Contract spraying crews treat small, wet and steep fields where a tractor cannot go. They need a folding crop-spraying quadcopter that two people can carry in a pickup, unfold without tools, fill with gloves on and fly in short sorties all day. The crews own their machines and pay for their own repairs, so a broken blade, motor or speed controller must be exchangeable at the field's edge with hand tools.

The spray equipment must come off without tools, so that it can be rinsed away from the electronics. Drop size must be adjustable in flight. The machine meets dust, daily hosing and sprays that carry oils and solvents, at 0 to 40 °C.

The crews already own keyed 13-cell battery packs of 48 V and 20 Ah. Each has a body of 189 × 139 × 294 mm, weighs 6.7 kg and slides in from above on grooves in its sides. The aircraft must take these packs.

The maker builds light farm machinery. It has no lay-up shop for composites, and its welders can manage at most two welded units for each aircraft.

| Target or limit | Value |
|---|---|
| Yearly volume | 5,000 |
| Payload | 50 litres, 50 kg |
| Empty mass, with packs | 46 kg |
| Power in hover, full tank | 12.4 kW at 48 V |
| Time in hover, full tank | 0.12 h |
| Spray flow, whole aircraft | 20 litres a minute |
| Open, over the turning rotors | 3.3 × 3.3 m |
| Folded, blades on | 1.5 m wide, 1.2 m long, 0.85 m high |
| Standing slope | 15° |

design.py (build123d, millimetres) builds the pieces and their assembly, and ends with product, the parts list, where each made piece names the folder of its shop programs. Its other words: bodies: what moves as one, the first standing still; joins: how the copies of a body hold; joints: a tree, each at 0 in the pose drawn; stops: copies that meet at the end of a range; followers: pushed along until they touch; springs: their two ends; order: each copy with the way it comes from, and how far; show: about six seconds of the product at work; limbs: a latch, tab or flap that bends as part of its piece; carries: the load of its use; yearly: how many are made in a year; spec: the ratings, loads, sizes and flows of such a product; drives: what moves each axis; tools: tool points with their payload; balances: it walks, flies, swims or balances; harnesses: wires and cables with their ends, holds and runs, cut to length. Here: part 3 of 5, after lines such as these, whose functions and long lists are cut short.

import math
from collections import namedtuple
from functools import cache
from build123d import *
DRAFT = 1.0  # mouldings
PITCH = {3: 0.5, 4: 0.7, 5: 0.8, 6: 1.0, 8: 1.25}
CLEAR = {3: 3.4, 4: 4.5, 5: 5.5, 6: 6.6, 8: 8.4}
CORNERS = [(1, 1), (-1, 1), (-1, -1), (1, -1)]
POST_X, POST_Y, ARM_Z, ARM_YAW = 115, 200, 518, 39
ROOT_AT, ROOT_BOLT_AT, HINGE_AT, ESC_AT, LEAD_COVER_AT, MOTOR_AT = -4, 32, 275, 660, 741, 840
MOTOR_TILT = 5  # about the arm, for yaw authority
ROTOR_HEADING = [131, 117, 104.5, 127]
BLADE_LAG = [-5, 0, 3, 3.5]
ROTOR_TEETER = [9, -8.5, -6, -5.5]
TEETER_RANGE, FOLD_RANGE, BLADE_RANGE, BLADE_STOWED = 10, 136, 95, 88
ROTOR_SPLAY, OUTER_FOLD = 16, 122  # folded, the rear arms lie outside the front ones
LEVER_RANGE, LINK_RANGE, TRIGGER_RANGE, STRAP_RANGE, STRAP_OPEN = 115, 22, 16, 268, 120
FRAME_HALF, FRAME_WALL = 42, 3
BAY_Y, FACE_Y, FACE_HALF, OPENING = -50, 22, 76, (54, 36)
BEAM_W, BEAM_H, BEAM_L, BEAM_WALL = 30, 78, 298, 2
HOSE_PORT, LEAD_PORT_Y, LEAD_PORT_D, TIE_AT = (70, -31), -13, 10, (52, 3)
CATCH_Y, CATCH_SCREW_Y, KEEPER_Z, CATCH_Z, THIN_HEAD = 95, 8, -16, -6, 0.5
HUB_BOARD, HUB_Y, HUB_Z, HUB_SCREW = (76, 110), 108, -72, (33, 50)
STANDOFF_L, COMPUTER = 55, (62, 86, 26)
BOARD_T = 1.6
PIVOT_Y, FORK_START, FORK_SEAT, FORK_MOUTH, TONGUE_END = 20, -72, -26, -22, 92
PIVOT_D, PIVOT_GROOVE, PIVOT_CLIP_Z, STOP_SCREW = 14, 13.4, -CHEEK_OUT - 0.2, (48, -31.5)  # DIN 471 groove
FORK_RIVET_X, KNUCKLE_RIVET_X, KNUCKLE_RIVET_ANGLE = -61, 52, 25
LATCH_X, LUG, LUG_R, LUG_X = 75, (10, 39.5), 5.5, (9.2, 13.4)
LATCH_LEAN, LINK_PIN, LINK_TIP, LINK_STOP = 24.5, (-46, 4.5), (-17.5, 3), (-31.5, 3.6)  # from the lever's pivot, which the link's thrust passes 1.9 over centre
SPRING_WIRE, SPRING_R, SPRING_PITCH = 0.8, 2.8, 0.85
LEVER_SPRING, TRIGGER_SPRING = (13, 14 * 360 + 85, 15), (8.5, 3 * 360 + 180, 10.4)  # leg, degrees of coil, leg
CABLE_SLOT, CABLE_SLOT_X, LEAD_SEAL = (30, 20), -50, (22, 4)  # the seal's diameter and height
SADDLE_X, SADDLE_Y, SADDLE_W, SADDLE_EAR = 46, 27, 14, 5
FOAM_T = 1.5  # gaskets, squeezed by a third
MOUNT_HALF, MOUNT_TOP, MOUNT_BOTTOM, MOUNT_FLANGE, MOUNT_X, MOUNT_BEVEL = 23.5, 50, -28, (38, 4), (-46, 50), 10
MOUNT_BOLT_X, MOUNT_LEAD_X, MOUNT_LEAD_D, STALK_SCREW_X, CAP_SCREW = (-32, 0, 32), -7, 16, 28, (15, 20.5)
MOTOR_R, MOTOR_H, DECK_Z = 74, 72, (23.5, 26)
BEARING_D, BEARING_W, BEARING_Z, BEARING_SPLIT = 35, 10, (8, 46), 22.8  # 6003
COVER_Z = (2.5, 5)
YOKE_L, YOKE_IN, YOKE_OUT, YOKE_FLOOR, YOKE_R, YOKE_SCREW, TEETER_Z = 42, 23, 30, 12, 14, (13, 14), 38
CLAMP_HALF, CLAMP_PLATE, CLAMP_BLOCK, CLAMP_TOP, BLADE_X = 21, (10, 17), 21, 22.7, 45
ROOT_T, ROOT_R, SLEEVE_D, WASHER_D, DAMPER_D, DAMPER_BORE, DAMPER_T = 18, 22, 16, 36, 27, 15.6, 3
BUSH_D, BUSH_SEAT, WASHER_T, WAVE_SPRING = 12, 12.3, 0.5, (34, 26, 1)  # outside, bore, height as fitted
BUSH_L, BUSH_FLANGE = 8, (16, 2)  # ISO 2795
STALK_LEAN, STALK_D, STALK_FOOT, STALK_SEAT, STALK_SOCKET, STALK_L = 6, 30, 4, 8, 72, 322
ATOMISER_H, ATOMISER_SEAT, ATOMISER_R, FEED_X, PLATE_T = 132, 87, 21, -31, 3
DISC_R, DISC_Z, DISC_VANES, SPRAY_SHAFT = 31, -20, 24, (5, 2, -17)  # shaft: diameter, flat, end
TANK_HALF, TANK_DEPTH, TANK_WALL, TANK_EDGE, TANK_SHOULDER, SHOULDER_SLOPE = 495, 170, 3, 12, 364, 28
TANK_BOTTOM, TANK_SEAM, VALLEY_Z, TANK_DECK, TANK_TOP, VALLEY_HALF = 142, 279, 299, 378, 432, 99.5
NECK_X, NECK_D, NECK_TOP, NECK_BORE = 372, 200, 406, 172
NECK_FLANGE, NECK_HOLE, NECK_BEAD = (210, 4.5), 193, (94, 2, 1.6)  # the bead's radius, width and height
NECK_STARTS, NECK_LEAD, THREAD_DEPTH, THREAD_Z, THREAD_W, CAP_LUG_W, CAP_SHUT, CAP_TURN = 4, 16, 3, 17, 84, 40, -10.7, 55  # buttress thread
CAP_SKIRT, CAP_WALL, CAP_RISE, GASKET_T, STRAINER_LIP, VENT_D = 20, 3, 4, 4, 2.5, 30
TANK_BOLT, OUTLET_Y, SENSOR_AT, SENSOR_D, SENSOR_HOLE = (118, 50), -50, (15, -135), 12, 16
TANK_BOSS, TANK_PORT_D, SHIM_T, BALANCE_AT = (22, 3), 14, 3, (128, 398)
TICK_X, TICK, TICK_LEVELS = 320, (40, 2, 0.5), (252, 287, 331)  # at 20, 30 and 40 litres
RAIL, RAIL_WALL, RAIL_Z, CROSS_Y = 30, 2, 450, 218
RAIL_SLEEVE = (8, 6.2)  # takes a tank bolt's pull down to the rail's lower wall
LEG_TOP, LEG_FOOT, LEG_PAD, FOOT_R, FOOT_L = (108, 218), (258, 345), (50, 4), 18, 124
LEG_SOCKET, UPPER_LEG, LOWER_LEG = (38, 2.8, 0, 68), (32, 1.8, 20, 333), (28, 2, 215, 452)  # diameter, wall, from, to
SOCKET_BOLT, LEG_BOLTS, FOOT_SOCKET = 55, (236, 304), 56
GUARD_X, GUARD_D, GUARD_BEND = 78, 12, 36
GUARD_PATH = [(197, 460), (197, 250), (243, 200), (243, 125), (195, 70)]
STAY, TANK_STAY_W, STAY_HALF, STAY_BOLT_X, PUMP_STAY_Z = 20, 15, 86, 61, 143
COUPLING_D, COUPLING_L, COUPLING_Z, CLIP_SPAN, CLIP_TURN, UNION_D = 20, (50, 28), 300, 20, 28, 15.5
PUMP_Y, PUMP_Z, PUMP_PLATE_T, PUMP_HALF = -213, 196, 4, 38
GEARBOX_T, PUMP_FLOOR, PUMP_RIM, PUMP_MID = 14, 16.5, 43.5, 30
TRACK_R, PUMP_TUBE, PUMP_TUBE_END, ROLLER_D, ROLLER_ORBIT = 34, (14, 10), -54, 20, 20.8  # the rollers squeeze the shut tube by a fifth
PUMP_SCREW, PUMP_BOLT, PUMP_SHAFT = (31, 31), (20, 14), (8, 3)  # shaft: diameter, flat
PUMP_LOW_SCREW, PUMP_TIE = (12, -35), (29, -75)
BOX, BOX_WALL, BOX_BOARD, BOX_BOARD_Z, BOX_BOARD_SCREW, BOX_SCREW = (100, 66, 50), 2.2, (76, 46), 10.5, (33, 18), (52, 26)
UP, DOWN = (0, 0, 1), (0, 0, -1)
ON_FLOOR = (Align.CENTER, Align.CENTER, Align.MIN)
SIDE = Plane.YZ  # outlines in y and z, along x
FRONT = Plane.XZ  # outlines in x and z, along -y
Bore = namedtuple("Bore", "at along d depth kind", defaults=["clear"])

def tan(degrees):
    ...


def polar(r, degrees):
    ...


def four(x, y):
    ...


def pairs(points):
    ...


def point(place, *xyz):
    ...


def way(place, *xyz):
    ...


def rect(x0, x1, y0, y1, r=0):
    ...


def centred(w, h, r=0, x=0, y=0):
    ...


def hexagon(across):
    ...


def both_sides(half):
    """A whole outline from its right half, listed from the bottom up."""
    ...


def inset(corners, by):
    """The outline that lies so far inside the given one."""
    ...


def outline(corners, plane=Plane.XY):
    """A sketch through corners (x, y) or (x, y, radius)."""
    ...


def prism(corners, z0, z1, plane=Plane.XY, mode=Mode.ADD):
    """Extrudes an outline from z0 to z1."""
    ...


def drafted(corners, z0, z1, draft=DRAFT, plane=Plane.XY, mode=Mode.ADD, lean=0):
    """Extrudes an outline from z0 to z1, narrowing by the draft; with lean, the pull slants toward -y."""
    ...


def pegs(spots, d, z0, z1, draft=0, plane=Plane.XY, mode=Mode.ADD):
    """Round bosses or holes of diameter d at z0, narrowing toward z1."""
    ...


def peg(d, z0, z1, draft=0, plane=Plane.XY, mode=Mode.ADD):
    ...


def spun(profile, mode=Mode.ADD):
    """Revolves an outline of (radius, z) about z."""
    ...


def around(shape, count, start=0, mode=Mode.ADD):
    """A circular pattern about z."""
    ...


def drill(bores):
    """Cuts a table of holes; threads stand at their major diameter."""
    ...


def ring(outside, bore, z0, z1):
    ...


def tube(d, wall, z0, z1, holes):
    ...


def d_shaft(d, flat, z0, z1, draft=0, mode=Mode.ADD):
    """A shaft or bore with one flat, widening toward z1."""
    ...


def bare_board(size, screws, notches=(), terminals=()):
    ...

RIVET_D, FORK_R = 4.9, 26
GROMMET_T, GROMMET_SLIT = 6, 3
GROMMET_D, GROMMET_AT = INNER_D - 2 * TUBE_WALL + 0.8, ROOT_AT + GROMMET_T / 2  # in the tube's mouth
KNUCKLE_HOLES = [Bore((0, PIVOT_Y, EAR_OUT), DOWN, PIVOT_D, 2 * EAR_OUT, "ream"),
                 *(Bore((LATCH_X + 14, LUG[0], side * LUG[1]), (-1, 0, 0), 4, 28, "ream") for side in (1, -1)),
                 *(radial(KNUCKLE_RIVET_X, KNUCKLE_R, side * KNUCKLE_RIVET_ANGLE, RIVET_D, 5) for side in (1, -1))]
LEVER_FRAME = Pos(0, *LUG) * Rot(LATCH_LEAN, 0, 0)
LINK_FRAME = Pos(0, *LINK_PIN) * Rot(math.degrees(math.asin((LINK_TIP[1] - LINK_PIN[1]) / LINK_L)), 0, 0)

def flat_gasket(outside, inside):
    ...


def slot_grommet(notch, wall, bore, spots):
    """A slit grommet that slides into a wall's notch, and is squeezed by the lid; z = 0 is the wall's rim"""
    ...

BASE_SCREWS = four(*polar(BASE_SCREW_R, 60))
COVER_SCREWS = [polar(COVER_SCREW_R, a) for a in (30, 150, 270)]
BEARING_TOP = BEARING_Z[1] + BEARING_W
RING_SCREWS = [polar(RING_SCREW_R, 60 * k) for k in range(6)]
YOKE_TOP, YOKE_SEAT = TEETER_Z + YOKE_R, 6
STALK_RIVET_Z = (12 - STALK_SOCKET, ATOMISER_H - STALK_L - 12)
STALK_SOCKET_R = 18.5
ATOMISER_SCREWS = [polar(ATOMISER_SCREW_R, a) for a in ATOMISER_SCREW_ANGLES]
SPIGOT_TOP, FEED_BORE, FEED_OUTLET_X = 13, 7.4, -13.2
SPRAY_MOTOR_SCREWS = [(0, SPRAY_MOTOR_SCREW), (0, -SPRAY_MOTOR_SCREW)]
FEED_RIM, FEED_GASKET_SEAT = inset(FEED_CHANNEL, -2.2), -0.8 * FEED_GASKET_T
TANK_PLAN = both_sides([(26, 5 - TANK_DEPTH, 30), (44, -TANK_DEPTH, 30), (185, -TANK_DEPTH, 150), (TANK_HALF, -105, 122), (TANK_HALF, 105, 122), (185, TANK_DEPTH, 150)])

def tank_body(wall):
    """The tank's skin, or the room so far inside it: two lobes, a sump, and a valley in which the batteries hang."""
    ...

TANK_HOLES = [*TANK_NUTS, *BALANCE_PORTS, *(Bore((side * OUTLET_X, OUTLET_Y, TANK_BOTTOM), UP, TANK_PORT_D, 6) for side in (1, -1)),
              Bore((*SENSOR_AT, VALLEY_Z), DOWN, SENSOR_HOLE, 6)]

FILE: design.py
@cache
def tank_skin():
    """With a scale on the back of each lobe."""
    (x0, y0, _), (x1, y1, _) = TANK_PLAN[2:4]
    slope, (long, wide, deep) = (y1 - y0) / (x1 - x0), TICK
    with BuildPart() as part:
        add(tank_body(0))
        for side in (1, -1):
            with Locations(*((side * TICK_X, y0 + slope * (TICK_X - x0) + abs(z - TANK_SEAM) * tan(DRAFT), z) for z in TICK_LEVELS)):
                Box(long, 2 * deep, wide, rotation=(0, 0, side * math.degrees(math.atan(slope))), mode=Mode.SUBTRACT)
    return part.part


def make_tank():
    with BuildPart() as part:
        add(tank_skin())
        add(tank_body(TANK_WALL), mode=Mode.SUBTRACT)
        pegs(pairs([(NECK_X, 0)]), NECK_HOLE, TANK_DECK - 5, TANK_DECK + 1, mode=Mode.SUBTRACT)
        drill(TANK_HOLES)
    return part.part


def make_tank_boss():
    flange, thick = TANK_BOSS
    with BuildPart() as part:
        spun([(0, -14), (TANK_PORT_D / 2, -14, 2), (TANK_PORT_D / 2, 0), (flange / 2, 0), (flange / 2, thick), (3, thick), (3, -11.5), (0, -11.5)])
    return part.part


NECK_H, NECK_R, CAP_LAND = NECK_TOP - TANK_DECK, NECK_D / 2 - THREAD_DEPTH, 0.7 * GASKET_T
STRAINER_R = NECK_BORE / 2 + 4.5  # its lip lies sunk in the neck, inside the seal
HELIX = math.degrees(math.atan(NECK_LEAD / (math.pi * (NECK_D - THREAD_DEPTH))))


def thread_start(section, wide, z):
    """A short length of thread on +x: a piece of a ring, tilted to the helix."""
    with BuildPart() as part:
        add(Pos(0, 0, z) * Rot(HELIX, 0, 180) * spun(section, Mode.PRIVATE))
        drafted(centred(wide + 1.2, 40, 0, 0, z), NECK_R - 33, NECK_R + 8, plane=SIDE, mode=Mode.INTERSECT)
    return part.part


def make_filler_neck():
    """Each of its four thread grooves ends in a stop. Its spigot is spin-welded into the tank"""
    r, crest, (flange, thick), (bead, wide, high) = NECK_R, NECK_D / 2, NECK_FLANGE, NECK_BEAD
    spigot, ledge, land = NECK_HOLE / 2 - 0.1, NECK_H - STRAINER_LIP, NECK_H - high
    with BuildPart() as start:
        add(ring(NECK_D - 0.4, 2 * r - 1, thick - 1, THREAD_Z - 0.6))
        drafted(centred(4, 60, 0, 2.2 - THREAD_W / 2), r - 16, r + 8, plane=SIDE, mode=Mode.INTERSECT)
        add(thread_start([(r - 1, -0.25), (crest, 0.15), (crest, 1.6), (r - 1, 3.4)], THREAD_W, THREAD_Z))
        add(thread_start([(r - 1, -2.15), (crest - 0.1, -3.7), (crest - 0.1, -4.9), (r - 1, -5.3)], 1.5 * THREAD_W, THREAD_Z))
    with BuildPart() as part:
        spun([(r - 3.2, -2.5), (spigot - 0.1, -2.5), (spigot, 0), (flange / 2, 0), (flange / 2 - 0.06, thick - 0.3), (r, thick), (r, land - 1), (r - 1, land),
              (bead + wide / 2 + 0.2, land), (bead + wide / 2, NECK_H, 0.6), (bead - wide / 2, NECK_H, 0.6), (bead - wide / 2 - 0.2, land), (STRAINER_R + 0.6, land),
              (STRAINER_R + 0.5, ledge), (NECK_BORE / 2, ledge), (NECK_BORE / 2 + 0.1, ledge - 2.2), (r - 3.6, ledge - 2.2)])
        around(start.part, NECK_STARTS)
    return part.part


CAP_LUG_Z = THREAD_Z + NECK_LEAD * CAP_SHUT / 360 - NECK_H - CAP_LAND - 0.04


@cache
def cap_window():
    """Over each lug, where the mould reaches in"""
    r = NECK_D / 2
    with BuildPart() as part:
        spun([(NECK_R + 0.4, CAP_LUG_Z - 1.2), (r + 0.6, CAP_LUG_Z - 1.2), (r + 0.8, CAP_WALL + 1), (NECK_R + 0.1, CAP_WALL + 1)])
        drafted(rect(0, NECK_D, -CAP_LUG_W / 2 - 0.6, CAP_LUG_W / 2 + 0.6), CAP_WALL + 2, -CAP_SKIRT, mode=Mode.INTERSECT)
    return part.part


def make_tank_cap():
    """A ribbed cap that shuts in a sixth of a turn; z = 0 is the face on the gasket, whose spigot also keeps the strainer down."""
    r, hub = NECK_D / 2, GASKET_BORE / 2 + 0.3
    with BuildPart() as part:
        spun([(r + 0.5, -CAP_SKIRT), (r + CAP_WALL, -CAP_SKIRT), (r + CAP_WALL - 0.3, CAP_WALL, 1.5), (86, CAP_WALL), (82, CAP_RISE + CAP_WALL, 3),
              (VENT_D / 2, CAP_RISE + CAP_WALL), (VENT_D / 2, CAP_RISE), (80.5, CAP_RISE), (84.5, 0), (hub - 2.4, 0), (hub - 2.2, 0.2 - CAP_LAND), (hub - 0.05, 0.2 - CAP_LAND), (hub, 0), (r + 0.3, 0)])
        around(drafted(rect(r + 1, r + 4.2, -7, 7, 1), -CAP_SKIRT, 1, mode=Mode.PRIVATE), 12)
        around(drafted(rect(27, 80, -0.9, 0.9), CAP_RISE + 2, CAP_RISE + CAP_WALL + 2, 3, mode=Mode.PRIVATE), 12, 15)
        around(cap_window(), NECK_STARTS, CAP_SHUT, Mode.SUBTRACT)
        around(thread_start([(NECK_R + 0.2, -0.12), (r + 1.5, 0.3), (r + 1.5, -4), (NECK_R + 0.2, -2.3)], CAP_LUG_W, CAP_LUG_Z), NECK_STARTS, CAP_SHUT)
        peg(2 * NECK_R + 0.9, -CAP_SKIRT, CAP_LUG_Z + 2, mode=Mode.SUBTRACT)
    return part.part


VENT_ROOF, VENT_HOLES = (9.5, 12), [polar(6, 60 * k) for k in range(6)]


def make_vent_plug():
    """A soft bung with a bead and a pull tab. Air enters by its six holes as the tank empties."""
    r, (under, top) = VENT_D / 2, VENT_ROOF
    with BuildPart() as part:
        spun([(0, top), (r, top, 3), (r + 0.6, 3), (22.9, 3), (23, 0), (r + 0.35, 0), (r + 0.3, -CAP_WALL), (r + 0.7, -CAP_WALL - 1), (r - 0.8, -8), (r - 2.4, -8), (r - 2.8, under), (0, under)])
        drafted(rect(19, 40, -5, 5, 3), 0, 2.5)
        pegs([(0, 0), *VENT_HOLES], 3, under, top, mode=Mode.SUBTRACT)
    return part.part


def make_vent_valve():
    """An umbrella that lets air in, and no spray out"""
    under, top = VENT_ROOF
    with BuildPart() as part:
        spun([(0, under - 1.8), (3, under - 1.8), (9.5, under - 0.4), (9.5, under + 0.1), (8.5, under + 0.1), (1.5, under - 0.6), (1.5, top), (2.1, top), (1, top + 1.5), (0, top + 1.5)])
    return part.part


GASKET_D, GASKET_BORE = 2 * NECK_BEAD[0] + 6, 2 * NECK_BEAD[0] - 6


def make_cap_gasket():
    """Soft sponge, which a hand's turn squeezes by 30% on the neck's bead."""
    return ring(GASKET_D, GASKET_BORE, 0, GASKET_T)


STRAINER_DEPTH, STRAINER_POST = 70, (11, 8, -4)  # radius at foot and top, and the top


def make_strainer():
    """A basket with a slotted floor, hung in the filler neck, and lifted by its middle post"""
    r, (foot, tip, top) = NECK_BORE / 2 - 0.5, STRAINER_POST
    with BuildPart() as part:
        spun([(0, top - 1.6), (tip - 1.6, top - 1.6, 1.4), (foot - 1.6, -STRAINER_DEPTH), (r - 13, -STRAINER_DEPTH), (r - 9.5, 3 - STRAINER_DEPTH), (r, 0), (STRAINER_R, 0),
              (STRAINER_R - 0.1, STRAINER_LIP), (r - 1.3, STRAINER_LIP), (r - 11, 3.8 - STRAINER_DEPTH), (r - 13.6, 1.6 - STRAINER_DEPTH), (foot, 1.6 - STRAINER_DEPTH), (tip, top, 3), (0, top)])
        with Locations((0, 0, -STRAINER_DEPTH)):
            for radius, count in ((56, 36), (27, 18)):
                with PolarLocations(radius, count):
                    Box(24, 1.5, 6, mode=Mode.SUBTRACT)
    return part.part


def make_level_sensor():
    with BuildPart() as part:
        spun([(0, -145), (5, -145), (5, -11), (SENSOR_D / 2, -8), (SENSOR_D / 2, 2), (14, 2), (14, 10), (12, 12), (0, 12)])
    return part.part


def make_probe_grommet():
    """The probe's stem spreads it in the tank's wall"""
    bore, r = SENSOR_D / 2 - 0.15, SENSOR_HOLE / 2 + 0.15
    with BuildPart() as part:
        spun([(bore, -7), (r - 1, -7), (r, -5), (r, 0), (12, 0), (12, 2), (bore, 2)])
    return part.part


ELBOW_STEM, ELBOW_BRANCH, ELBOW_COLLAR, UNION_L = 30, 22, 10, 15


def union_nut(start, end, plane=Plane.XY):
    """The nut that locks a hose on the barb inside it"""
    prism(hexagon(UNION_D * math.sqrt(3) / 2), start, end, plane)


def elbow(stem_d, stem_end, collar_d, barbs=()):
    """A hose elbow: the stem along z, the branch with the hose's barb and union nut along x."""
    with BuildPart() as part:
        spun([(0, -6.5), (6.5, -6.5, 3), (6.5, 7), (collar_d / 2, 7), (collar_d / 2, ELBOW_COLLAR), (stem_d / 2, ELBOW_COLLAR), (stem_d / 2, stem_end - 1), (stem_d / 2 - 0.5, stem_end), (0, stem_end)])
        peg(12, 0, ELBOW_BRANCH, plane=SIDE)
        union_nut(ELBOW_BRANCH - 9.5, ELBOW_BRANCH, SIDE)
        for z in barbs:
            peg(stem_d + 1.2, z, z + 4, 9)
        peg(8, -4.2, stem_end, mode=Mode.SUBTRACT)
        peg(7.8, 0, ELBOW_BRANCH, plane=SIDE, mode=Mode.SUBTRACT)
    return part.part


def make_hose_union():
    """Its socket is bonded on a 10 mm stem, whose tip is at z = 0"""
    with BuildPart() as part:
        peg(13, -8, UNION_L)
        union_nut(UNION_L - 9.5, UNION_L)
        peg(10.1, -8, 0, mode=Mode.SUBTRACT)
        Hole(3.9)
    return part.part


def make_coupling_socket():
    """Its valve and the plug's shut when they are parted"""
    long = COUPLING_L[0]
    with BuildPart() as part:
        union_nut(0, 12)
        peg(COUPLING_D, 12, long)
        prism(rect(0, COUPLING_D / 2 + 4, -6, 6, 2), long - 9, long - 1)
        peg(12, long - 18, long, mode=Mode.SUBTRACT)
        Hole(3.9)
    return part.part


def make_coupling_plug():
    start, long = COUPLING_L
    with BuildPart() as part:
        peg(11.96, start - 17, start)
        peg(COUPLING_D - 2, start, start + long - 12)
        union_nut(start + long - 12, start + long)
        peg(7.8, 0, start + long, mode=Mode.SUBTRACT)
    return part.part


def make_coupling_clip():
    """Two springy jaws, back to back"""
    with BuildPart() as part:
        prism(rect(-CLIP_SPAN, 0, -3, 3), 18, 36)
        for x, d, side in ((-CLIP_SPAN, GUARD_D, -1), (0, COUPLING_D, 1)):
            pegs([(x, 0)], d + 3, 18, 36)
            pegs([(x, 0)], d - 0.2, 18, 36, mode=Mode.SUBTRACT)
            prism(centred(d, 0.75 * d, 0, x + side * d / 2), 18, 36, mode=Mode.SUBTRACT)
    return part.part


# ---------------------------------------------------------------- carrier and legs

def box_tube(wide, size, half, holes, mitred=True):
    """Box tube along x; mitres leave the +y side long."""
    with BuildPart() as part:
        with BuildSketch(SIDE):
            RectangleRounded(wide, size, RAIL_WALL + 0.5)
            RectangleRounded(wide - 2 * RAIL_WALL, size - 2 * RAIL_WALL, 0.5, mode=Mode.SUBTRACT)
        extrude(amount=half + size * mitred, both=True)
        if mitred:
            prism(both_sides([(half - size, -size), (half + size, size)]), -size, size, mode=Mode.INTERSECT)
        drill(holes)
    return part.part


SEAT_Y = POST_Y + LEAD_PORT_Y
RAIL_NUTS = [Bore((j * CATCH_Y + k * CATCH_SCREW_Y, RAIL / 2, CATCH_Z), (0, -1, 0), 7, 3) for j, k in CORNERS]
RAIL_HOLES = [*(Bore((x, y, RAIL / 2), DOWN, d, deep) for x, y in pairs([(TANK_BOLT[1], TANK_BOLT[0] - POST_X)]) for d, deep in ((CLEAR[6], RAIL), (RAIL_SLEEVE[0] + 0.2, 3))),
              *(Bore((side * SEAT_Y, 0, RAIL / 2), DOWN, LEAD_PORT_D, 3) for side in (1, -1)),
              *RAIL_NUTS]
CROSS_HOLES = [Bore((0, 0, -RAIL / 2), UP, 5, 3)]  # weld vent and drain
STAY_HOLES = [Bore((side * STAY_BOLT_X, TANK_STAY_W / 2, 0), (0, -1, 0), CLEAR[6], TANK_STAY_W) for side in (1, -1)]


def make_carrier_rail():
    return box_tube(RAIL, RAIL, CROSS_Y, RAIL_HOLES)


def make_carrier_cross_tube():
    return box_tube(RAIL, RAIL, POST_X, CROSS_HOLES)


def make_tank_stay():
    return box_tube(TANK_STAY_W, STAY, STAY_HALF, STAY_HOLES, mitred=False)


GUARD_POINTS = [(0, -y, z) for y, z in GUARD_PATH] + [(0, y, z) for y, z in reversed(GUARD_PATH)]
GUARD_WALL = 1.5
GUARD_HOLES = [Bore((0, -GUARD_PATH[2][0] - GUARD_D / 2, PUMP_STAY_Z), (0, 1, 0), CLEAR[4], GUARD_D)]


def make_guard_tube():
    with BuildPart() as part:
        with BuildLine() as path:
            FilletPolyline(*GUARD_POINTS, radius=GUARD_BEND)
        with BuildSketch(Plane(GUARD_POINTS[0])):
            Circle(GUARD_D / 2)
            Circle(GUARD_D / 2 - GUARD_WALL, mode=Mode.SUBTRACT)
        sweep(path=path.wire())
        drill(GUARD_HOLES)
    return part.part


LEG_Z = RAIL_Z - RAIL / 2 - LEG_PAD[1]
LEG_RUN = Vector(*LEG_FOOT, FOOT_R) - Vector(*LEG_TOP, LEG_Z)
LEG_SPLAY, FOOT_LEAN = LEG_RUN.get_angle(Vector(DOWN)), 90 - LEG_RUN.get_angle(Vector(0, 1, 0))


def leg_holes(d, stations):
    return [Bore((d / 2, 0, z), (-1, 0, 0), CLEAR[5], d) for z in stations]


LEG_SOCKET_HOLES = leg_holes(LEG_SOCKET[0], [SOCKET_BOLT])
UPPER_LEG_HOLES = leg_holes(UPPER_LEG[0], [SOCKET_BOLT, *LEG_BOLTS])
LOWER_LEG_HOLES = leg_holes(LOWER_LEG[0], LEG_BOLTS)


def make_leg_pad():
    """Caps the socket, and takes its weld all round"""
    with BuildPart() as part:
        peg(LEG_PAD[0], 0, LEG_PAD[1])
    return part.part

def make_leg_socket():
    d, wall, _, end = LEG_SOCKET
    with BuildPart() as part:
        add(tube(d, wall, -d, end, LEG_SOCKET_HOLES))
        split(bisect_by=Plane.XY.rotated((0, -LEG_SPLAY, 0)))
    return part.part


def make_upper_leg():
    return tube(*UPPER_LEG, UPPER_LEG_HOLES)


def make_lower_leg():
    return tube(*LOWER_LEG, LOWER_LEG_HOLES)


FOOT_PLANE = Plane.XY.rotated((0, FOOT_LEAN, 0))


def make_foot():
    """A rubber T, pushed on the leg; z runs up the leg."""
    with BuildPart() as part:
        revolve(outline([(-FOOT_L / 2, 0), (-FOOT_L / 2, FOOT_R, FOOT_R), (FOOT_L / 2, FOOT_R, FOOT_R), (FOOT_L / 2, 0)], FOOT_PLANE), Axis((0, 0, 0), FOOT_PLANE.x_dir))
        peg(2 * FOOT_R - 0.6, 0, FOOT_SOCKET, 0.5)
        peg(LOWER_LEG[0] - 0.8, LEG_RUN.length - LOWER_LEG[3], FOOT_SOCKET, mode=Mode.SUBTRACT)
        for x in (-44, -26, 26, 44):  # coring
            pegs([(x, 0)], 14, -x * tan(FOOT_LEAN) - 25, -x * tan(FOOT_LEAN) + 6, 3, mode=Mode.SUBTRACT)
    return part.part


SEAT_H = ARM_Z - FRAME_HALF - RAIL_Z - RAIL / 2


def make_platform_seat():
    """A seat with a taper pin. The rear pair stands on the carrier and the front pair hangs from the platform, so that it fits one way only"""
    r = LEAD_PORT_D / 2
    with BuildPart() as part:
        spun([(0, SEAT_H + 5), (1, SEAT_H + 5), (2.4, -4), (r - 0.6, -4), (r + 0.1, -3), (r + 0.1, 0), (12, 0), (11.7, SEAT_H), (9.4, SEAT_H), (9.2, 2.6), (r + 0.1, 2.6),
              (r - 0.15, SEAT_H + 1), (0.7, SEAT_H + 13), (0, SEAT_H + 13)])
    return part.part


CATCH_REACH = ARM_Z + KEEPER_Z - RAIL_Z - CATCH_Z


def make_payload_latch():
    """A draw latch, shut: base, lever and bail. y runs up, z out of the rail."""
    with BuildPart() as part:
        prism(rect(-14, 14, -7, 19, 3), 0, 1.5)
        prism(rect(-10, 10, 6, 30, 2), 1, 10)
        prism(rect(-8.5, 8.5, 20, 31), 0, 8.5, mode=Mode.SUBTRACT)
        with BuildSketch(Plane.XY.offset(3 - THIN_HEAD)):
            add(outline(rect(-15, 15, 11, CATCH_REACH - 9, 4)))
            add(outline(rect(-12, 12, 14, CATCH_REACH - 12, 1.5)), mode=Mode.SUBTRACT)
        extrude(amount=3)
        pegs(pairs([(CATCH_SCREW_Y, 0)]), CLEAR[5], 0, 1.5, mode=Mode.SUBTRACT)
    return part.part


def make_latch_keeper():
    with BuildPart() as part:
        prism(rect(-14, 14, -7, 7, 3), 0, 1.5)
        prism([(-5, 0), (-14, 0, 2), (-14, 8, 2), (-9, 8), (-9, 6.2), (-12, 6.2), (-12, 1.5), (-5, 1.5)], -8, 8, SIDE)
        pegs(pairs([(CATCH_SCREW_Y, 0)]), CLEAR[5], 0, 1.5, mode=Mode.SUBTRACT)
    return part.part


# ---------------------------------------------------------------- pumps

PUMP_STAY_Y = -GUARD_PATH[2][0] - GUARD_D / 2 - STAY / 2
PUMP_STAY_HOLES = [Bore((side * GUARD_X, -STAY / 2, 0), (0, 1, 0), CLEAR[4], STAY) for side in (1, -1)]
PUMP_HEEL = PUMP_STAY_Y + STAY / 2 - PUMP_Y
PUMP_PLATE = [(PUMP_HEEL, -68, 3), (16, -85, 8), (44, -85, 6), (44, -64, 4), (33, -54, 6), (33, 26, 6), (PUMP_HEEL, 26, 6)]
PUMP_PLATE_HOLES = [(CLEAR[5], x, y) for x, y in pairs([PUMP_BOLT])] + [(5, PUMP_TIE[0] + x, PUMP_TIE[1]) for x in (5.5, -5.5)]
PUMP_SCREWS = pairs([PUMP_SCREW, PUMP_LOW_SCREW])
PUMP_PLAN = both_sides([(PUMP_HALF, -PUMP_HALF - 3, 4), (PUMP_HALF, PUMP_HALF, 7)])
PUMP_ROOM = both_sides([(TRACK_R + 0.2, -PUMP_HALF, 2), (TRACK_R + 0.2, TRACK_R + 0.2, TRACK_R + 0.1)])
TUBE_R = TRACK_R - PUMP_TUBE[0] / 2
GEARBOX_THREADS = [Bore((x, y, GEARBOX_T), DOWN, 4, 10) for x, y in PUMP_SCREWS]
ROLLERS = [polar(ROLLER_ORBIT, a) for a in (0, 120, 240)]


def make_pump_stay():
    return box_tube(STAY, STAY, STAY_HALF, PUMP_STAY_HOLES, mitred=False)


def make_pump_plate():
    with BuildPart() as part:
        prism(PUMP_PLATE, 0, PUMP_PLATE_T)
        for d, *spot in PUMP_PLATE_HOLES:
            pegs([spot], d, 0, PUMP_PLATE_T, mode=Mode.SUBTRACT)
    return part.part


PUMP_CAN = (34, 17, -96)  # diameter, height of its axis, end


def make_pump_motor():
    """A flat right-angle gearbox with its motor hanging below."""
    d, z, end = PUMP_CAN
    with BuildPart() as part:
        prism(PUMP_PLAN, 0, GEARBOX_T)
        prism(rect(-14, 14, -50, -30), 1, GEARBOX_T - 1)
        pegs([(0, z)], d - 0.4, PUMP_HALF + 5, -end, plane=FRONT)
        peg(16, GEARBOX_T, GEARBOX_T + 2)
        peg(PUMP_SHAFT[0] + 0.06, 2, GEARBOX_T + 2, mode=Mode.SUBTRACT)
        with Locations((0, 0, GEARBOX_T)), Locations(*pairs([PUMP_BOLT])):
            CounterBoreHole(CLEAR[5] / 2, 7, 9.5)
        drill(GEARBOX_THREADS)
    return part.part


def make_pump_shaft():
    with BuildPart() as part:
        peg(PUMP_SHAFT[0], 2, PUMP_FLOOR + 0.5)
        d_shaft(*PUMP_SHAFT, PUMP_FLOOR + 0.5, PUMP_RIM - 1)
    return part.part


def make_pump_housing():
    """The track against which the rollers pinch the tube."""
    with BuildPart() as part:
        drafted(PUMP_PLAN, GEARBOX_T, PUMP_FLOOR, 0.6)
        drafted(both_sides([(PUMP_HALF - 0.4, -PUMP_HALF - 2.7, 4), (PUMP_HALF - 0.4, PUMP_HALF - 0.4, PUMP_HALF - 0.6)]), PUMP_FLOOR, PUMP_RIM, 0.6)
        pegs(pairs([PUMP_SCREW]), 10, PUMP_FLOOR - 1, PUMP_RIM, 0.6)
        for turn in (45, 135):
            drafted(rect(TRACK_R + 2, 40.5, -1.5, 1.5), PUMP_FLOOR - 1, PUMP_RIM, 0.6, Plane.XY.rotated((0, 0, turn)))
        drafted(PUMP_ROOM, PUMP_RIM, PUMP_FLOOR, 0.55, mode=Mode.SUBTRACT)
        pegs(pairs([PUMP_LOW_SCREW]), 9, PUMP_FLOOR - 1, PUMP_RIM, 0.6)
        pegs(PUMP_SCREWS, 5, PUMP_RIM, GEARBOX_T, 0.55, mode=Mode.SUBTRACT)
        peg(16.2, PUMP_FLOOR, GEARBOX_T, DRAFT, mode=Mode.SUBTRACT)
        for side in (1, -1):
            x, r = side * (TUBE_R - 0.3), PUMP_TUBE[0] / 2 - 0.2
            prism([(x - r - 0.3, PUMP_RIM + 1), (x - r, PUMP_MID - r, r - 0.2), (x + r, PUMP_MID - r, r - 0.2), (x + r + 0.3, PUMP_RIM + 1)], PUMP_HALF - 3, PUMP_HALF + 5, FRONT, Mode.SUBTRACT)
    return part.part


def make_pump_cover():
    """Two lugs shut the housing's notches, and grip the tube against the rollers' drag."""
    top = PUMP_RIM + 2.5
    with BuildPart() as part:
        drafted(inset(PUMP_PLAN, 0.3), PUMP_RIM, top)
        for offset in (-24, -8, 8, 24):
            drafted(centred(1.8, 54, 0, offset), top - 1, top + 2.5)
            drafted(centred(54, 1.8, 0, 0, offset), top - 1, top + 2.5)
        for side in (1, -1):
            drafted(centred(11, 2.2, 0, side * TUBE_R, -PUMP_HALF - 1.2), PUMP_RIM + 1, PUMP_MID + PUMP_TUBE[0] / 2 - 0.8)
        pegs(PUMP_SCREWS, CLEAR[4] + 0.1, top, PUMP_RIM, DRAFT, mode=Mode.SUBTRACT)
    return part.part


CARRIER_H, CARRIER_T = PUMP_MID - PUMP_FLOOR - 0.5, 3


def make_roller_carrier():
    """Two of these, hub to hub on the D-shaft between floor and cover, shut in three pins and their rollers"""
    with BuildPart() as part:
        peg(2 * ROLLER_ORBIT + 11, 0, CARRIER_T, DRAFT)
        peg(14.5, 1, CARRIER_H, DRAFT)
        d_shaft(PUMP_SHAFT[0] + 0.04, PUMP_SHAFT[1] + 0.02, 0, CARRIER_H, 0.6, Mode.SUBTRACT)
        pegs(ROLLERS, 4.9, 1, CARRIER_T, mode=Mode.SUBTRACT)
    return part.part


ROLLER_L, ROLLER_BORE = 2 * (CARRIER_H - CARRIER_T) - 0.4, 7.9


def make_pump_roller():
    with BuildPart() as part:
        Cylinder(ROLLER_D / 2, ROLLER_L)
        chamfer(part.edges().group_by(Axis.Z)[-1], 0.5)
        Hole(ROLLER_BORE / 2)
    return part.part


def make_pump_tube():
    with BuildPart() as part:
        with BuildLine() as path:
            Line((TUBE_R, PUMP_TUBE_END), (TUBE_R, 0))
            CenterArc((0, 0), TUBE_R, 0, 180)
            Line((-TUBE_R, 0), (-TUBE_R, PUMP_TUBE_END))
        with BuildSketch(Plane((TUBE_R, PUMP_TUBE_END, 0), z_dir=(0, 1, 0))):
            Circle(PUMP_TUBE[0] / 2)
            Circle(PUMP_TUBE[1] / 2, mode=Mode.SUBTRACT)
        sweep(path=path.wire())
    return part.part


BOX_PLAN = centred(*BOX[:2], 8)
BOX_PORT, BOX_LEAD_PITCH = (36, 14), 11  # the cable notch in each long wall
BOX_GASKET, LID_LIFT, LID_RIM = (inset(BOX_PLAN, 0.3), inset(BOX_PLAN, 4)), 2 * FOAM_T / 3, 8


def make_payload_box():
    """Houses the spray module's hub, on the front stay"""
    high = BOX[2]
    with BuildPart() as part:
        drafted(BOX_PLAN, 0, high, 0.6)
        drafted(centred(2 * STAY_BOLT_X + 16, STAY, 6), 0, 4)
        pegs(four(*BOX_SCREW), 8.5, 0, high, 0.6)
        drafted(inset(BOX_PLAN, BOX_WALL), high, BOX_WALL, 0.6, mode=Mode.SUBTRACT)
        pegs(four(*BOX_BOARD_SCREW), 6.5, 1, BOX_BOARD_Z, DRAFT)
        pegs(four(*BOX_BOARD_SCREW), 2.3, BOX_BOARD_Z, 1.8, mode=Mode.SUBTRACT)
        pegs(pairs([(STAY_BOLT_X, 0)]), CLEAR[6], 4, 0, DRAFT, mode=Mode.SUBTRACT)
        pegs(four(*BOX_SCREW), 2.3, high, high - 12, mode=Mode.SUBTRACT)
        pegs(four(*BOX_SCREW), 4.4, 0, high - 15, 0.6, mode=Mode.SUBTRACT)
        drafted(centred(BOX_PORT[0], BOX[1] + 10), high, high - BOX_PORT[1], 3, mode=Mode.SUBTRACT)
    return part.part


def box_grommet(bore, places):
    return slot_grommet(BOX_PORT, BOX_WALL - 0.4, bore, [(k * BOX_LEAD_PITCH, -BOX_PORT[1] / 2) for k in places])


def make_payload_lid():
    """Stiffened by its rim, it presses on the gasket until its four feet meet the box"""
    plan, top = centred(2 * BOX_SCREW[0] + 12, BOX[1], 6), BOX_WALL + LID_RIM
    with BuildPart() as part:
        drafted(plan, 0, top)
        drafted(inset(plan, 2), top, BOX_WALL, mode=Mode.SUBTRACT)
        fillet(part.edges().filter_by_position(Axis.Z, BOX_WALL - 0.1, BOX_WALL + 0.1), 1)
        for x, y in four(BOX_SCREW[0] + 1.5, BOX_SCREW[1]):
            drafted(centred(5, 7, 1, x, y), 0, -LID_LIFT, 3)
        pegs(four(*BOX_SCREW), CLEAR[3], BOX_WALL, -LID_LIFT, DRAFT, mode=Mode.SUBTRACT)
    return part.part


def make_payload_gasket():
    return flat_gasket(*BOX_GASKET)


def make_payload_board():
    return bare_board(BOX_BOARD, BOX_BOARD_SCREW)


# ---------------------------------------------------------------- standard parts

CAP_HEAD = {3: 5.5, 4: 7, 5: 8.5, 6: 10, 8: 13}
BUTTON_HEAD = {3: 5.7, 4: 7.6, 5: 9.5, 6: 10.5}
KEY = {3: 2.5, 4: 3, 5: 4, 6: 5, 8: 6}
NUT = {4: (7, 3.2, 5), 5: (8, 4.7, 6.2), 6: (10, 5.2, 7), 8: (13, 6.8, 9.2)}


def shank(d, length):
    tip = min(0.12 * d, 0.6)
    return [(0, -length), (d / 2 - tip, -length), (d / 2, tip - length), (d / 2, 0)]


def standard(name):
    """A screw, nut, washer or pin, by its catalogue name."""
    kind, size = name.split()
    d, length = (float(v) for v in (size.lstrip("M") + "x0").split("x")[:2])
    with BuildPart() as part:
        if kind == "ISO4762":
            r = CAP_HEAD[d] / 2
            spun([*shank(d, length), (r, 0), (r, 0.9 * d), (0.9 * r, d), (0, d)])
            prism(hexagon(KEY[d]), 0.45 * d, d, mode=Mode.SUBTRACT)
        elif kind == "ISO7380":
            r, high = BUTTON_HEAD[d] / 2, 0.55 * d
            spun([*shank(d, length), (r, 0), (r, 0.15 * high), (0.9 * r, 0.4 * high), (0.45 * r, high), (0, high)])
            prism(hexagon(0.62 * d), 0.3 * high, high, mode=Mode.SUBTRACT)
        elif kind == "TAPPING":
            r, high = 0.95 * d, 0.83 * d
            spun([(0, -length), (0.1 * d, -length), (d / 2, 0.8 * d - length), (d / 2, 0), (r, 0), (r, 0.58 * high), (0.66 * r, high), (0, high)])
            around(prism(centred(d, 0.22 * d), high / 2, high, mode=Mode.PRIVATE), 4, mode=Mode.SUBTRACT)
        elif kind == "ISO10511":
            across, flats, high = NUT[d]
            prism(hexagon(across), 0, flats)
            peg(0.94 * across, flats, high, 18)
            peg(d, 0, high, mode=Mode.SUBTRACT)
        elif kind == "ISO7089":
            add(ring(2 * d, d + 0.4, 0, 1.6))
        elif kind == "ISO4026":
            spun([*shank(d, length), (0, 0)])
            prism(hexagon(d / 2), -3, 0, mode=Mode.SUBTRACT)
        else:
            add(dowel(d, length))
    return part.part


def dowel(d, length):
    with BuildPart() as part:
        Cylinder(d / 2, length, align=ON_FLOOR)
        chamfer(part.edges().filter_by(GeomType.CIRCLE), d / 10)
    return part.part


TEETER_SCREW = (8, 2 * YOKE_OUT, 6, 11, 13, 5.5)  # shoulder and its length, thread and its length, head and its height


def shoulder_screw(shoulder, long, d, thread, head, high):
    with BuildPart() as part:
        spun([*shank(d, long + thread)[:3], (d / 2, -long), (shoulder / 2 - 0.015, -long), (shoulder / 2 - 0.015, 0), (head / 2, 0), (head / 2, high - 0.5), (head / 2 - 0.5, high), (0, high)])
        prism(hexagon(5), high - 3.5, high, mode=Mode.SUBTRACT)
    return part.part


def male(d, z0, z1, pitch=None):
    return {"male": True, "d": d, "pitch": pitch or PITCH[d], "from": [0, 0, z0], "to": [0, 0, z1]}


def wave_washer(outside, bore, fitted):
    return ring(outside, bore, -0.1, fitted + 0.1)


def make_blind_rivet():
    with BuildPart() as part:
        spun([(1.2, -8.6), (2.4, -8.6), (3.2, -7.4), (3.2, -6.3), (RIVET_D / 2, -5.9), (RIVET_D / 2, 0), (4.6, 0), (4.4, 0.7), (1.2, 1.4)])
    return part.part


def make_rail_nut():
    with BuildPart() as part:
        spun([(2.5, -9), (3.5, -9), (3.5, -3.4), (4.4, -3.4), (4.4, -RAIL_WALL), (3.5, -RAIL_WALL), (3.5, 0), (4, 0), (4, THIN_HEAD), (2.5, THIN_HEAD)])
    return part.part


def make_standoff():
    with BuildPart() as part:
        prism(hexagon(5.5), 0, STANDOFF_L)
        peg(3, -7, 0)
        peg(3, STANDOFF_L - 8, STANDOFF_L, mode=Mode.SUBTRACT)
    return part.part


# ---------------------------------------------------------------- fitting: each copy's place, body and step

PLACES, BODIES = {}, {"frame": []}
GROUPS, JOINS, JOINTS, STOPS, DRIVES, SPRINGS, FOLLOWERS, LIMBS = ([] for _ in range(8))
SIDES = ["front right", "front left", "rear left", "rear right"]
FLIP, ABOUT_FACE = Rot(180, 0, 0), Rot(0, 0, 180)
PLUS_X, MINUS_X, PLUS_Y, MINUS_Y = (1, 0, 0), (-1, 0, 0), (0, 1, 0), (0, -1, 0)


def facing(at, out, across=None):
    return Plane(at, x_dir=across, z_dir=out).location


class Bench:
    """What is built together, in order."""

    def __init__(self, name, body="frame"):
        self.name, self.body, self.steps = name, body, []

    def copy(self, piece, place, body=None):
        PLACES.setdefault(piece, []).append(place)
        name = f"{piece}-{len(PLACES[piece])}"
        BODIES.setdefault(body or self.body, []).append(name)
        return name

    def step(self, names, place, source=UP, travel=100, **more):
        moves = {"path": [way(place, *move) for move in source]} if isinstance(source, list) else {"from": way(place, *source), "travel": travel}
        self.steps.append({"put": names, **(moves if self.steps else {}), **more})

    def fit(self, piece, place, source=UP, travel=100, body=None, join=None):
        name = self.copy(piece, place, body)
        self.step([name], place, source, travel)
        if join:
            JOINS.extend([name, other, join[0]] for other in join[1:])
        return name

    def screws(self, piece, frame, spots, z, out=UP, travel=40, body=None, join=None):
        return [self.fit(piece, frame * facing((x, y, z), out, PLUS_X), UP, travel, body, join) for x, y in spots]

    def bolts(self, bolt, nut, frame, spots, head, foot, body=None):
        out = 1 if head > foot else -1
        names = self.screws(bolt, frame, spots, head, (0, 0, out), abs(head - foot) + 20, body)
        self.screws(nut, frame, spots, foot, (0, 0, -out), 14, body)
        return names

    def mount(self, other, place, source=UP, travel=100, **more):
        GROUPS.append({"group": other.name, "steps": other.steps})
        self.step(["@" + other.name], place, source, travel, **more)


def hinge(name, on, moves, place, axis=UP, **more):
    JOINTS.append({"name": name, "type": "hinge", "on": on, "moves": moves, "at": place.position, "axis": way(place, *axis), **more})
    return name


WORLD = Location()
ENDS = [Pos(0, POST_Y, ARM_Z), Pos(0, -POST_Y, ARM_Z) * ABOUT_FACE]
FLANKS = [WORLD, ABOUT_FACE]
NOSE = ENDS[0] * Pos(0, FACE_Y, FRAME_HALF)
HUB = NOSE * Pos(0, HUB_Y, HUB_Z)
COMPUTER_PLACE = HUB * Pos(0, 0, BOARD_T + STANDOFF_L)
HANDS = [i * j for i, j in CORNERS]  # 1: the rotor turns clockwise
ARMS = [Pos(i * POST_X, j * POST_Y, ARM_Z) * Rot(0, 0, j * (90 - i * (90 - ARM_YAW))) for i, j in CORNERS]
FOLDS = [arm * Pos(HINGE_AT, 0, 0) * Rot(90 + 90 * hand, 0, 0) for arm, hand in zip(ARMS, HANDS)]
CONTROLLERS = [arm * Pos(ESC_AT, 0, 0) for arm in ARMS]
MOUNTS = [arm * Pos(MOTOR_AT, 0, 0) * Rot(-hand * MOTOR_TILT, 0, 0) for arm, hand in zip(ARMS, HANDS)]
ROTORS = [mount * Pos(0, 0, MOUNT_TOP) * Rot(0, 0, heading - arm.orientation.Z) for mount, arm, heading in zip(MOUNTS, ARMS, ROTOR_HEADING)]
STALKS = [mount * Pos(0, 0, MOUNT_BOTTOM) * Rot(0, -STALK_LEAN, 0) for mount in MOUNTS]
PUMPS = [facing((side * PUMP_PLATE_T / 2, PUMP_Y, PUMP_Z), (side, 0, 0), (0, side, 0)) for side in (1, -1)]
STAY_Y = TANK_DEPTH + TANK_BOSS[1] + SHIM_T + TANK_STAY_W / 2
PAYLOAD_BOX = facing((0, STAY_Y + TANK_STAY_W / 2, TANK_SEAM), PLUS_Y, MINUS_X)
BOX_PORTS = [PAYLOAD_BOX * Pos(0, side * ((BOX[1] - BOX_WALL - BOX[2] * tan(0.6)) / 2), BOX[2]) for side in (1, -1)]
COUPLINGS = [Pos(side * GUARD_X, -GUARD_PATH[0][0], COUPLING_Z) * Rot(0, 0, -90 - side * (90 - CLIP_TURN)) * Pos(CLIP_SPAN, 0, 0) for side in (1, -1)]
BULKHEAD = ENDS[0] * FRONT.offset(-FACE_Y - GROMMET_T).location
COMB_Y = (BEAM_L - GROMMET_T) / 2


def parked(k):
    """The rotor's angle at which its stowed blades pass the neighbour's hub."""
    return (HANDS[k] * (ROTOR_HEADING[k] - ARMS[k].orientation.Z - 90) - CORNERS[k][1] * ROTOR_SPLAY) % 360


def stowed(k):
    """Hub level and parked, blades turned in toward the fold."""
    side = SIDES[k]
    return {f"{side} rotor": parked(k), f"{side} teeter": -ROTOR_TEETER[k], f"{side} blade a": BLADE_STOWED - BLADE_LAG[k], f"{side} blade b": BLADE_LAG[k] - BLADE_STOWED}


def grommet_place(k):
    """Those of the left arms are turned round."""
    return ARMS[k] * Pos(GROMMET_AT, 0, 0) * FLANKS[CORNERS[k][0] < 0] * SIDE.offset(-GROMMET_T / 2).location


def build_motor(k):
    side, motor = SIDES[k], MOUNTS[k] * Pos(0, 0, MOUNT_TOP)
    bench, bell = Bench(f"{side} motor", f"{side} arm"), Bench(f"{side} bell", f"{side} rotor")
    base = bench.fit("Motor base", motor)
    stator = bench.fit("Stator", motor, join=("glue", base))
    races = []
    for z in reversed(BEARING_Z):
        races.append(bench.copy("Bearing inner ring", motor * Pos(0, 0, z), bell.body))
        outer = bench.copy("Bearing outer ring", motor * Pos(0, 0, z))
        bench.step([outer, races[-1]], motor, DOWN)
        JOINS.append([outer, base, "press"])
        if z == BEARING_Z[1]:
            bench.fit("Bearing spacer", motor, DOWN)
            bench.fit("Inner spacer", motor, DOWN, body=bell.body)
    bench.fit("Preload spring", motor * Pos(0, 0, BEARING_TOP), body=bell.body)
    lid = bell.fit("Motor bell", ROTORS[k])
    shaft = bell.fit("Motor shaft", ROTORS[k], join=("press", *races))
    JOINS.append([shaft, lid, "glue"])  # retaining compound
    magnets = bell.fit("Magnet ring", ROTORS[k], DOWN)
    bell.screws("Button screw M3x10", ROTORS[k], RING_SCREWS, MOTOR_H)
    bench.mount(bell, motor)
    bench.fit("Circlip", motor, DOWN, 30, bell.body, ("snap", shaft))
    bench.fit("Bearing cover", motor, DOWN)
    bench.screws("Button screw M3x8", motor, COVER_SCREWS, COVER_Z[0], DOWN)
    joint = hinge(f"{side} rotor", bench.body, bell.body, motor, (0, 0, -HANDS[k]))
    DRIVES.append({"joint": joint, "by": [stator, magnets], "rated": 15, "peak": 25, "speed": 2480 * 6})  # held by the controller, below the blades' flutter
    return bench


def spring(name, place, sizes, first_body, last_body):
    first, coil, last = sizes
    tips = point(place, SPRING_R, -first, 0), point(place * Rot(0, 0, coil), SPRING_R, last, SPRING_PITCH * coil / 360)
    SPRINGS.append({"copy": name, "from": [first_body, tips[0]], "to": [last_body, tips[1]]})


def build_latch(bench, k, knuckle, fork, stop):
    """The stop screw is set until the spread arm is straight."""
    side, latch = SIDES[k], ARMS[k] * Pos(HINGE_AT + LATCH_X, 0, 0) * Rot(0, 0, 90 + 90 * HANDS[k])
    top, low, across = latch * LEVER_FRAME, latch * Pos(0, LUG[0], -LUG[1]), SIDE.location
    knee = top * Pos(0, *LINK_PIN)
    coils = top * across * Pos(0, 0, -6) * Rot(0, 0, -LATCH_LEAN), knee * across * Pos(0, 0, 1.6) * Rot(0, 0, -65)
    strap = bench.fit("Latch strap", latch, (0, -1, 0), body=f"{side} strap")
    bench.fit("Strap pin", low * across * Pos(0, 0, -13), travel=40, join=("press", knuckle))
    toggle = Bench(f"{side} toggle", f"{side} lever")
    lever = toggle.fit("Latch lever", top)
    link = toggle.fit("Latch link", top * LINK_FRAME, DOWN, body=f"{side} link")
    spring(toggle.fit("Trigger spring", coils[1], (*polar(1, -50), 0)), coils[1], TRIGGER_SPRING, f"{side} trigger", toggle.body)
    trigger = toggle.fit("Latch trigger", top, DOWN, body=f"{side} trigger")
    toggle.fit("Lever pin", knee * across * Pos(0, 0, -16), join=("press", lever))
    rest = toggle.fit("Link stop", top * Pos(0, *LINK_STOP) * across * Pos(0, 0, -16), join=("press", lever))
    spring(bench.fit("Lever spring", coils[0], PLUS_Y), coils[0], LEVER_SPRING, bench.body, toggle.body)
    bench.mount(toggle, top, travel=60, turn={"at": latch.position, "axis": way(latch, *PLUS_X), "angle": 5})
    bench.fit("Lever pin", top * across * Pos(0, 0, -16), travel=40, join=("press", knuckle))
    free = {hinge(f"{side} trigger", toggle.body, f"{side} trigger", knee, MINUS_X, range=[0, TRIGGER_RANGE]): TRIGGER_RANGE}
    lift = hinge(f"{side} lever", bench.body, toggle.body, top, MINUS_X, range=[0, LEVER_RANGE], after=free, holds_by=[trigger, strap])
    drop = hinge(f"{side} link", toggle.body, f"{side} link", knee, MINUS_X, range=[0, LINK_RANGE])
    unwrap = hinge(f"{side} strap", bench.body, f"{side} strap", low, PLUS_X, range=[0, STRAP_RANGE], after={**free, lift: LEVER_RANGE}, holds_by=[link, strap])
    fold = hinge(f"{side} fold", "frame", bench.body, FOLDS[k] * Pos(0, PIVOT_Y, 0), range=[0, FOLD_RANGE],
                 after={**free, lift: LEVER_RANGE, unwrap: STRAP_OPEN, **stowed(k), **stowed(3 - k)}, holds_by=[strap, fork])
    FOLLOWERS.append({"joint": drop, "between": [link, strap], "toward": 1})
    STOPS.extend({"joint": joint, "at": at, "between": pair} for joint, at, *pair in (
        (fold, 0, knuckle, stop), (lift, 0, lever, fork), (lift, LEVER_RANGE, lever, knuckle), (drop, LINK_RANGE, link, rest),
        (f"{side} trigger", 0, trigger, lever), (f"{side} trigger", TRIGGER_RANGE, trigger, lever)))


def build_arm(k):
    side, arm, fold, mount, esc = SIDES[k], ARMS[k], FOLDS[k], MOUNTS[k], CONTROLLERS[k]
    outer = Bench(f"{side} outer arm", f"{side} arm")
    pipe = outer.fit("Outer tube CW" if HANDS[k] > 0 else "Outer tube CCW", arm)
    knuckle = outer.fit("Hinge knuckle", fold, MINUS_X, join=("glue", pipe))
    for hole in KNUCKLE_HOLES[-2:]:
        outer.fit("Blind rivet", fold * facing(hole.at, -Vector(hole.along)), travel=30, join=("crimp", knuckle))
    head = outer.fit("Motor mount", mount, PLUS_X, 130, join=("glue", pipe))
    outer.bolts("Cap screw M5x55", "Lock nut M5", mount * FRONT.location, [(x, 0) for x in MOUNT_BOLT_X], -HANDS[k] * MOUNT_HALF, HANDS[k] * MOUNT_HALF)
    outer.fit("Lead bush", mount * Pos(MOUNT_LEAD_X, 0, MOUNT_BOTTOM), DOWN, 30, join=("press", head))
    outer.fit("Slot edging", esc * Pos(CABLE_SLOT_X, 0, 0), travel=30, join=("glue", pipe))
    outer.mount(build_motor(k), mount)
    outer.screws("Cap screw M6x16", mount, BASE_SCREWS, MOUNT_TOP - MOUNT_FLANGE[1], DOWN)
    outer.fit("Controller tray", esc)
    for x in (SADDLE_X, -SADDLE_X):
        outer.fit("Saddle", esc * Pos(x, 0, 0), DOWN)
    outer.screws("Tapping screw 3.5x16", esc, four(SADDLE_X, SADDLE_Y), -SADDLE_EAR, DOWN)

    bench = Bench(f"{side} arm")
    stub = bench.fit("Inner tube", arm)
    fork = bench.fit("Hinge fork", fold, PLUS_X, join=("glue", stub))
    for turn in (WORLD, FLIP):
        bench.fit("Blind rivet", fold * turn * Pos(FORK_RIVET_X, 0, FORK_R), travel=30, join=("crimp", fork))
    pivots = [fold * Pos(0, PIVOT_Y, 0) * Rot(0, turn, 0) for turn in (0, 180)]
    for pivot in pivots:
        bench.fit("Pivot bush", pivot, [(0, 0, -12), (0, 60, 0)], join=("press", fork))
    bench.mount(outer, fold, PLUS_Y)
    stop = bench.fit("Stop screw", fold * facing((*STOP_SCREW, 0), MINUS_Y), travel=30)
    bench.body = outer.body
    upright = pivots[HANDS[k] > 0]
    pin = bench.fit("Pivot pin", upright)
    bench.fit("Pivot clip", upright, DOWN, 30, join=("snap", pin))
    build_latch(bench, k, knuckle, fork, stop)
    return bench


def build_stalk(k):
    side, stalk, head = SIDES[k], STALKS[k], STALKS[k] * Pos(0, 0, -STALK_L)
    bench, unit, disc = Bench(f"{side} stalk", f"{side} arm"), Bench(f"{side} atomiser", f"{side} arm"), f"{side} disc"
    motor = [unit.copy("Atomiser motor", head), unit.copy("Atomiser shaft", head, disc)]
    unit.step(motor, head)
    unit.fit("Feed gasket", head * Pos(0, 0, FEED_GASKET_SEAT), DOWN)
    unit.fit("Feed plate", head, DOWN)
    unit.screws("Button screw M3x8", head, SPRAY_MOTOR_SCREWS, -PLATE_T, DOWN)
    bracket = bench.fit("Stalk bracket", stalk)
    pipe = bench.fit("Stalk tube", stalk, DOWN, join=("glue", bracket))
    housing = bench.fit("Atomiser housing", head, DOWN, join=("glue", pipe))
    bench.fit("Hose union", head * Pos(FEED_X, 0, SPIGOT_TOP), [(0, 0, 12), (-40, 0, 0)], join=("glue", housing))
    for z, socket in zip(STALK_RIVET_Z, (bracket, housing)):
        for out in (1, -1):
            bench.fit("Blind rivet", stalk * facing((0, out * (STALK_SOCKET_R + 0.03), z), (0, out, 0)), travel=30, join=("crimp", socket))
    bench.mount(unit, head, DOWN)
    bench.screws("Tapping screw 2.9x9.5", head, ATOMISER_SCREWS, -PLATE_T, DOWN)
    bench.fit("Spray disc", head, DOWN, body=disc)
    bench.screws("Button screw M3x8", head, [(0, 0)], DISC_Z, DOWN, body=disc)
    DRIVES.append({"joint": hinge(f"{side} atomiser", bench.body, disc, head, DOWN), "by": motor, "rated": 0.07, "peak": 0.2, "speed": 16000 * 6})
    return bench


def build_propeller(bench, k):
    side, yoke = SIDES[k], ROTORS[k] * Pos(0, 0, MOTOR_H)
    pin = yoke * Pos(0, 0, TEETER_Z)
    hub, rotor, tilt = pin * Rot(0, -ROTOR_TEETER[k], 0), f"{side} rotor", ROTOR_TEETER[k]
    post = bench.fit("Propeller yoke", yoke, body=rotor)
    bench.screws("Cap screw M5x16", yoke, four(*YOKE_SCREW), YOKE_SEAT, body=rotor)
    head = Bench(f"{side} propeller", f"{side} hub")
    lower = head.fit("Blade clamp", hub * FLIP)
    cheeks = [hub * Rot(turn, 0, 0) for turn in (90, -90)]
    for cheek, up in zip(cheeks, (PLUS_Y, MINUS_Y)):
        head.fit("Teeter bush", cheek * Pos(0, 0, YOKE_IN - BUSH_L - 0.1), up, join=("glue", lower))
    for turn, which, lag in ((WORLD, "a", BLADE_LAG[k]), (ABOUT_FACE, "b", -BLADE_LAG[k])):
        root, blade = hub * turn * Pos(BLADE_X, 0, 0), f"{side} blade {which}"
        head.fit("Blade sleeve", root)
        head.fit("Blade spring", root * Pos(0, 0, -CLAMP_PLATE[0]))
        washer = head.fit("Blade washer", root * Pos(0, 0, WAVE_SPRING[2] - CLAMP_PLATE[0]))
        shots, hand, place = Bench(blade, blade), "CW" if HANDS[k] > 0 else "CCW", root * Pos(0, 0, WAVE_SPRING[2] / 2) * Rot(0, 0, lag)
        wing = shots.fit(f"Blade {hand}", place, join=("overmould", shots.fit(f"Blade core {hand}", place)))
        head.mount(shots, root)
        head.fit("Blade washer", root * Pos(0, 0, CLAMP_PLATE[0] - WASHER_T))
        hinge(blade, head.body, blade, root, range=[-BLADE_RANGE - lag, BLADE_RANGE - lag], holds_by=[washer, wing])
    head.fit("Blade clamp", hub)
    head.bolts("Cap screw M8x45", "Lock nut M8", hub, pairs([(BLADE_X, 0)]), CLAMP_PLATE[1], -CLAMP_PLATE[1])
    dampers = [head.fit("Teeter damper", cheek * Pos(0, 0, YOKE_IN - DAMPER_T)) for cheek in cheeks]
    bench.mount(head, yoke)
    bench.screws("Teeter screw", pin * FRONT.location, [(0, 0)], YOKE_OUT, travel=90, body=rotor)
    bench.screws("Washer M6", pin * FRONT.location, [(0, 0)], -YOKE_OUT, DOWN, body=rotor)
    bench.screws("Lock nut M6", pin * FRONT.location, [(0, 0)], -YOKE_OUT - 1.6, DOWN, body=rotor)
    teeter = hinge(f"{side} teeter", rotor, head.body, pin, MINUS_Y, range=[-TEETER_RANGE - tilt, TEETER_RANGE - tilt], holds_by=[dampers[0], post])
    STOPS.extend({"joint": teeter, "at": end - tilt, "between": [lower, post]} for end in (TEETER_RANGE, -TEETER_RANGE))
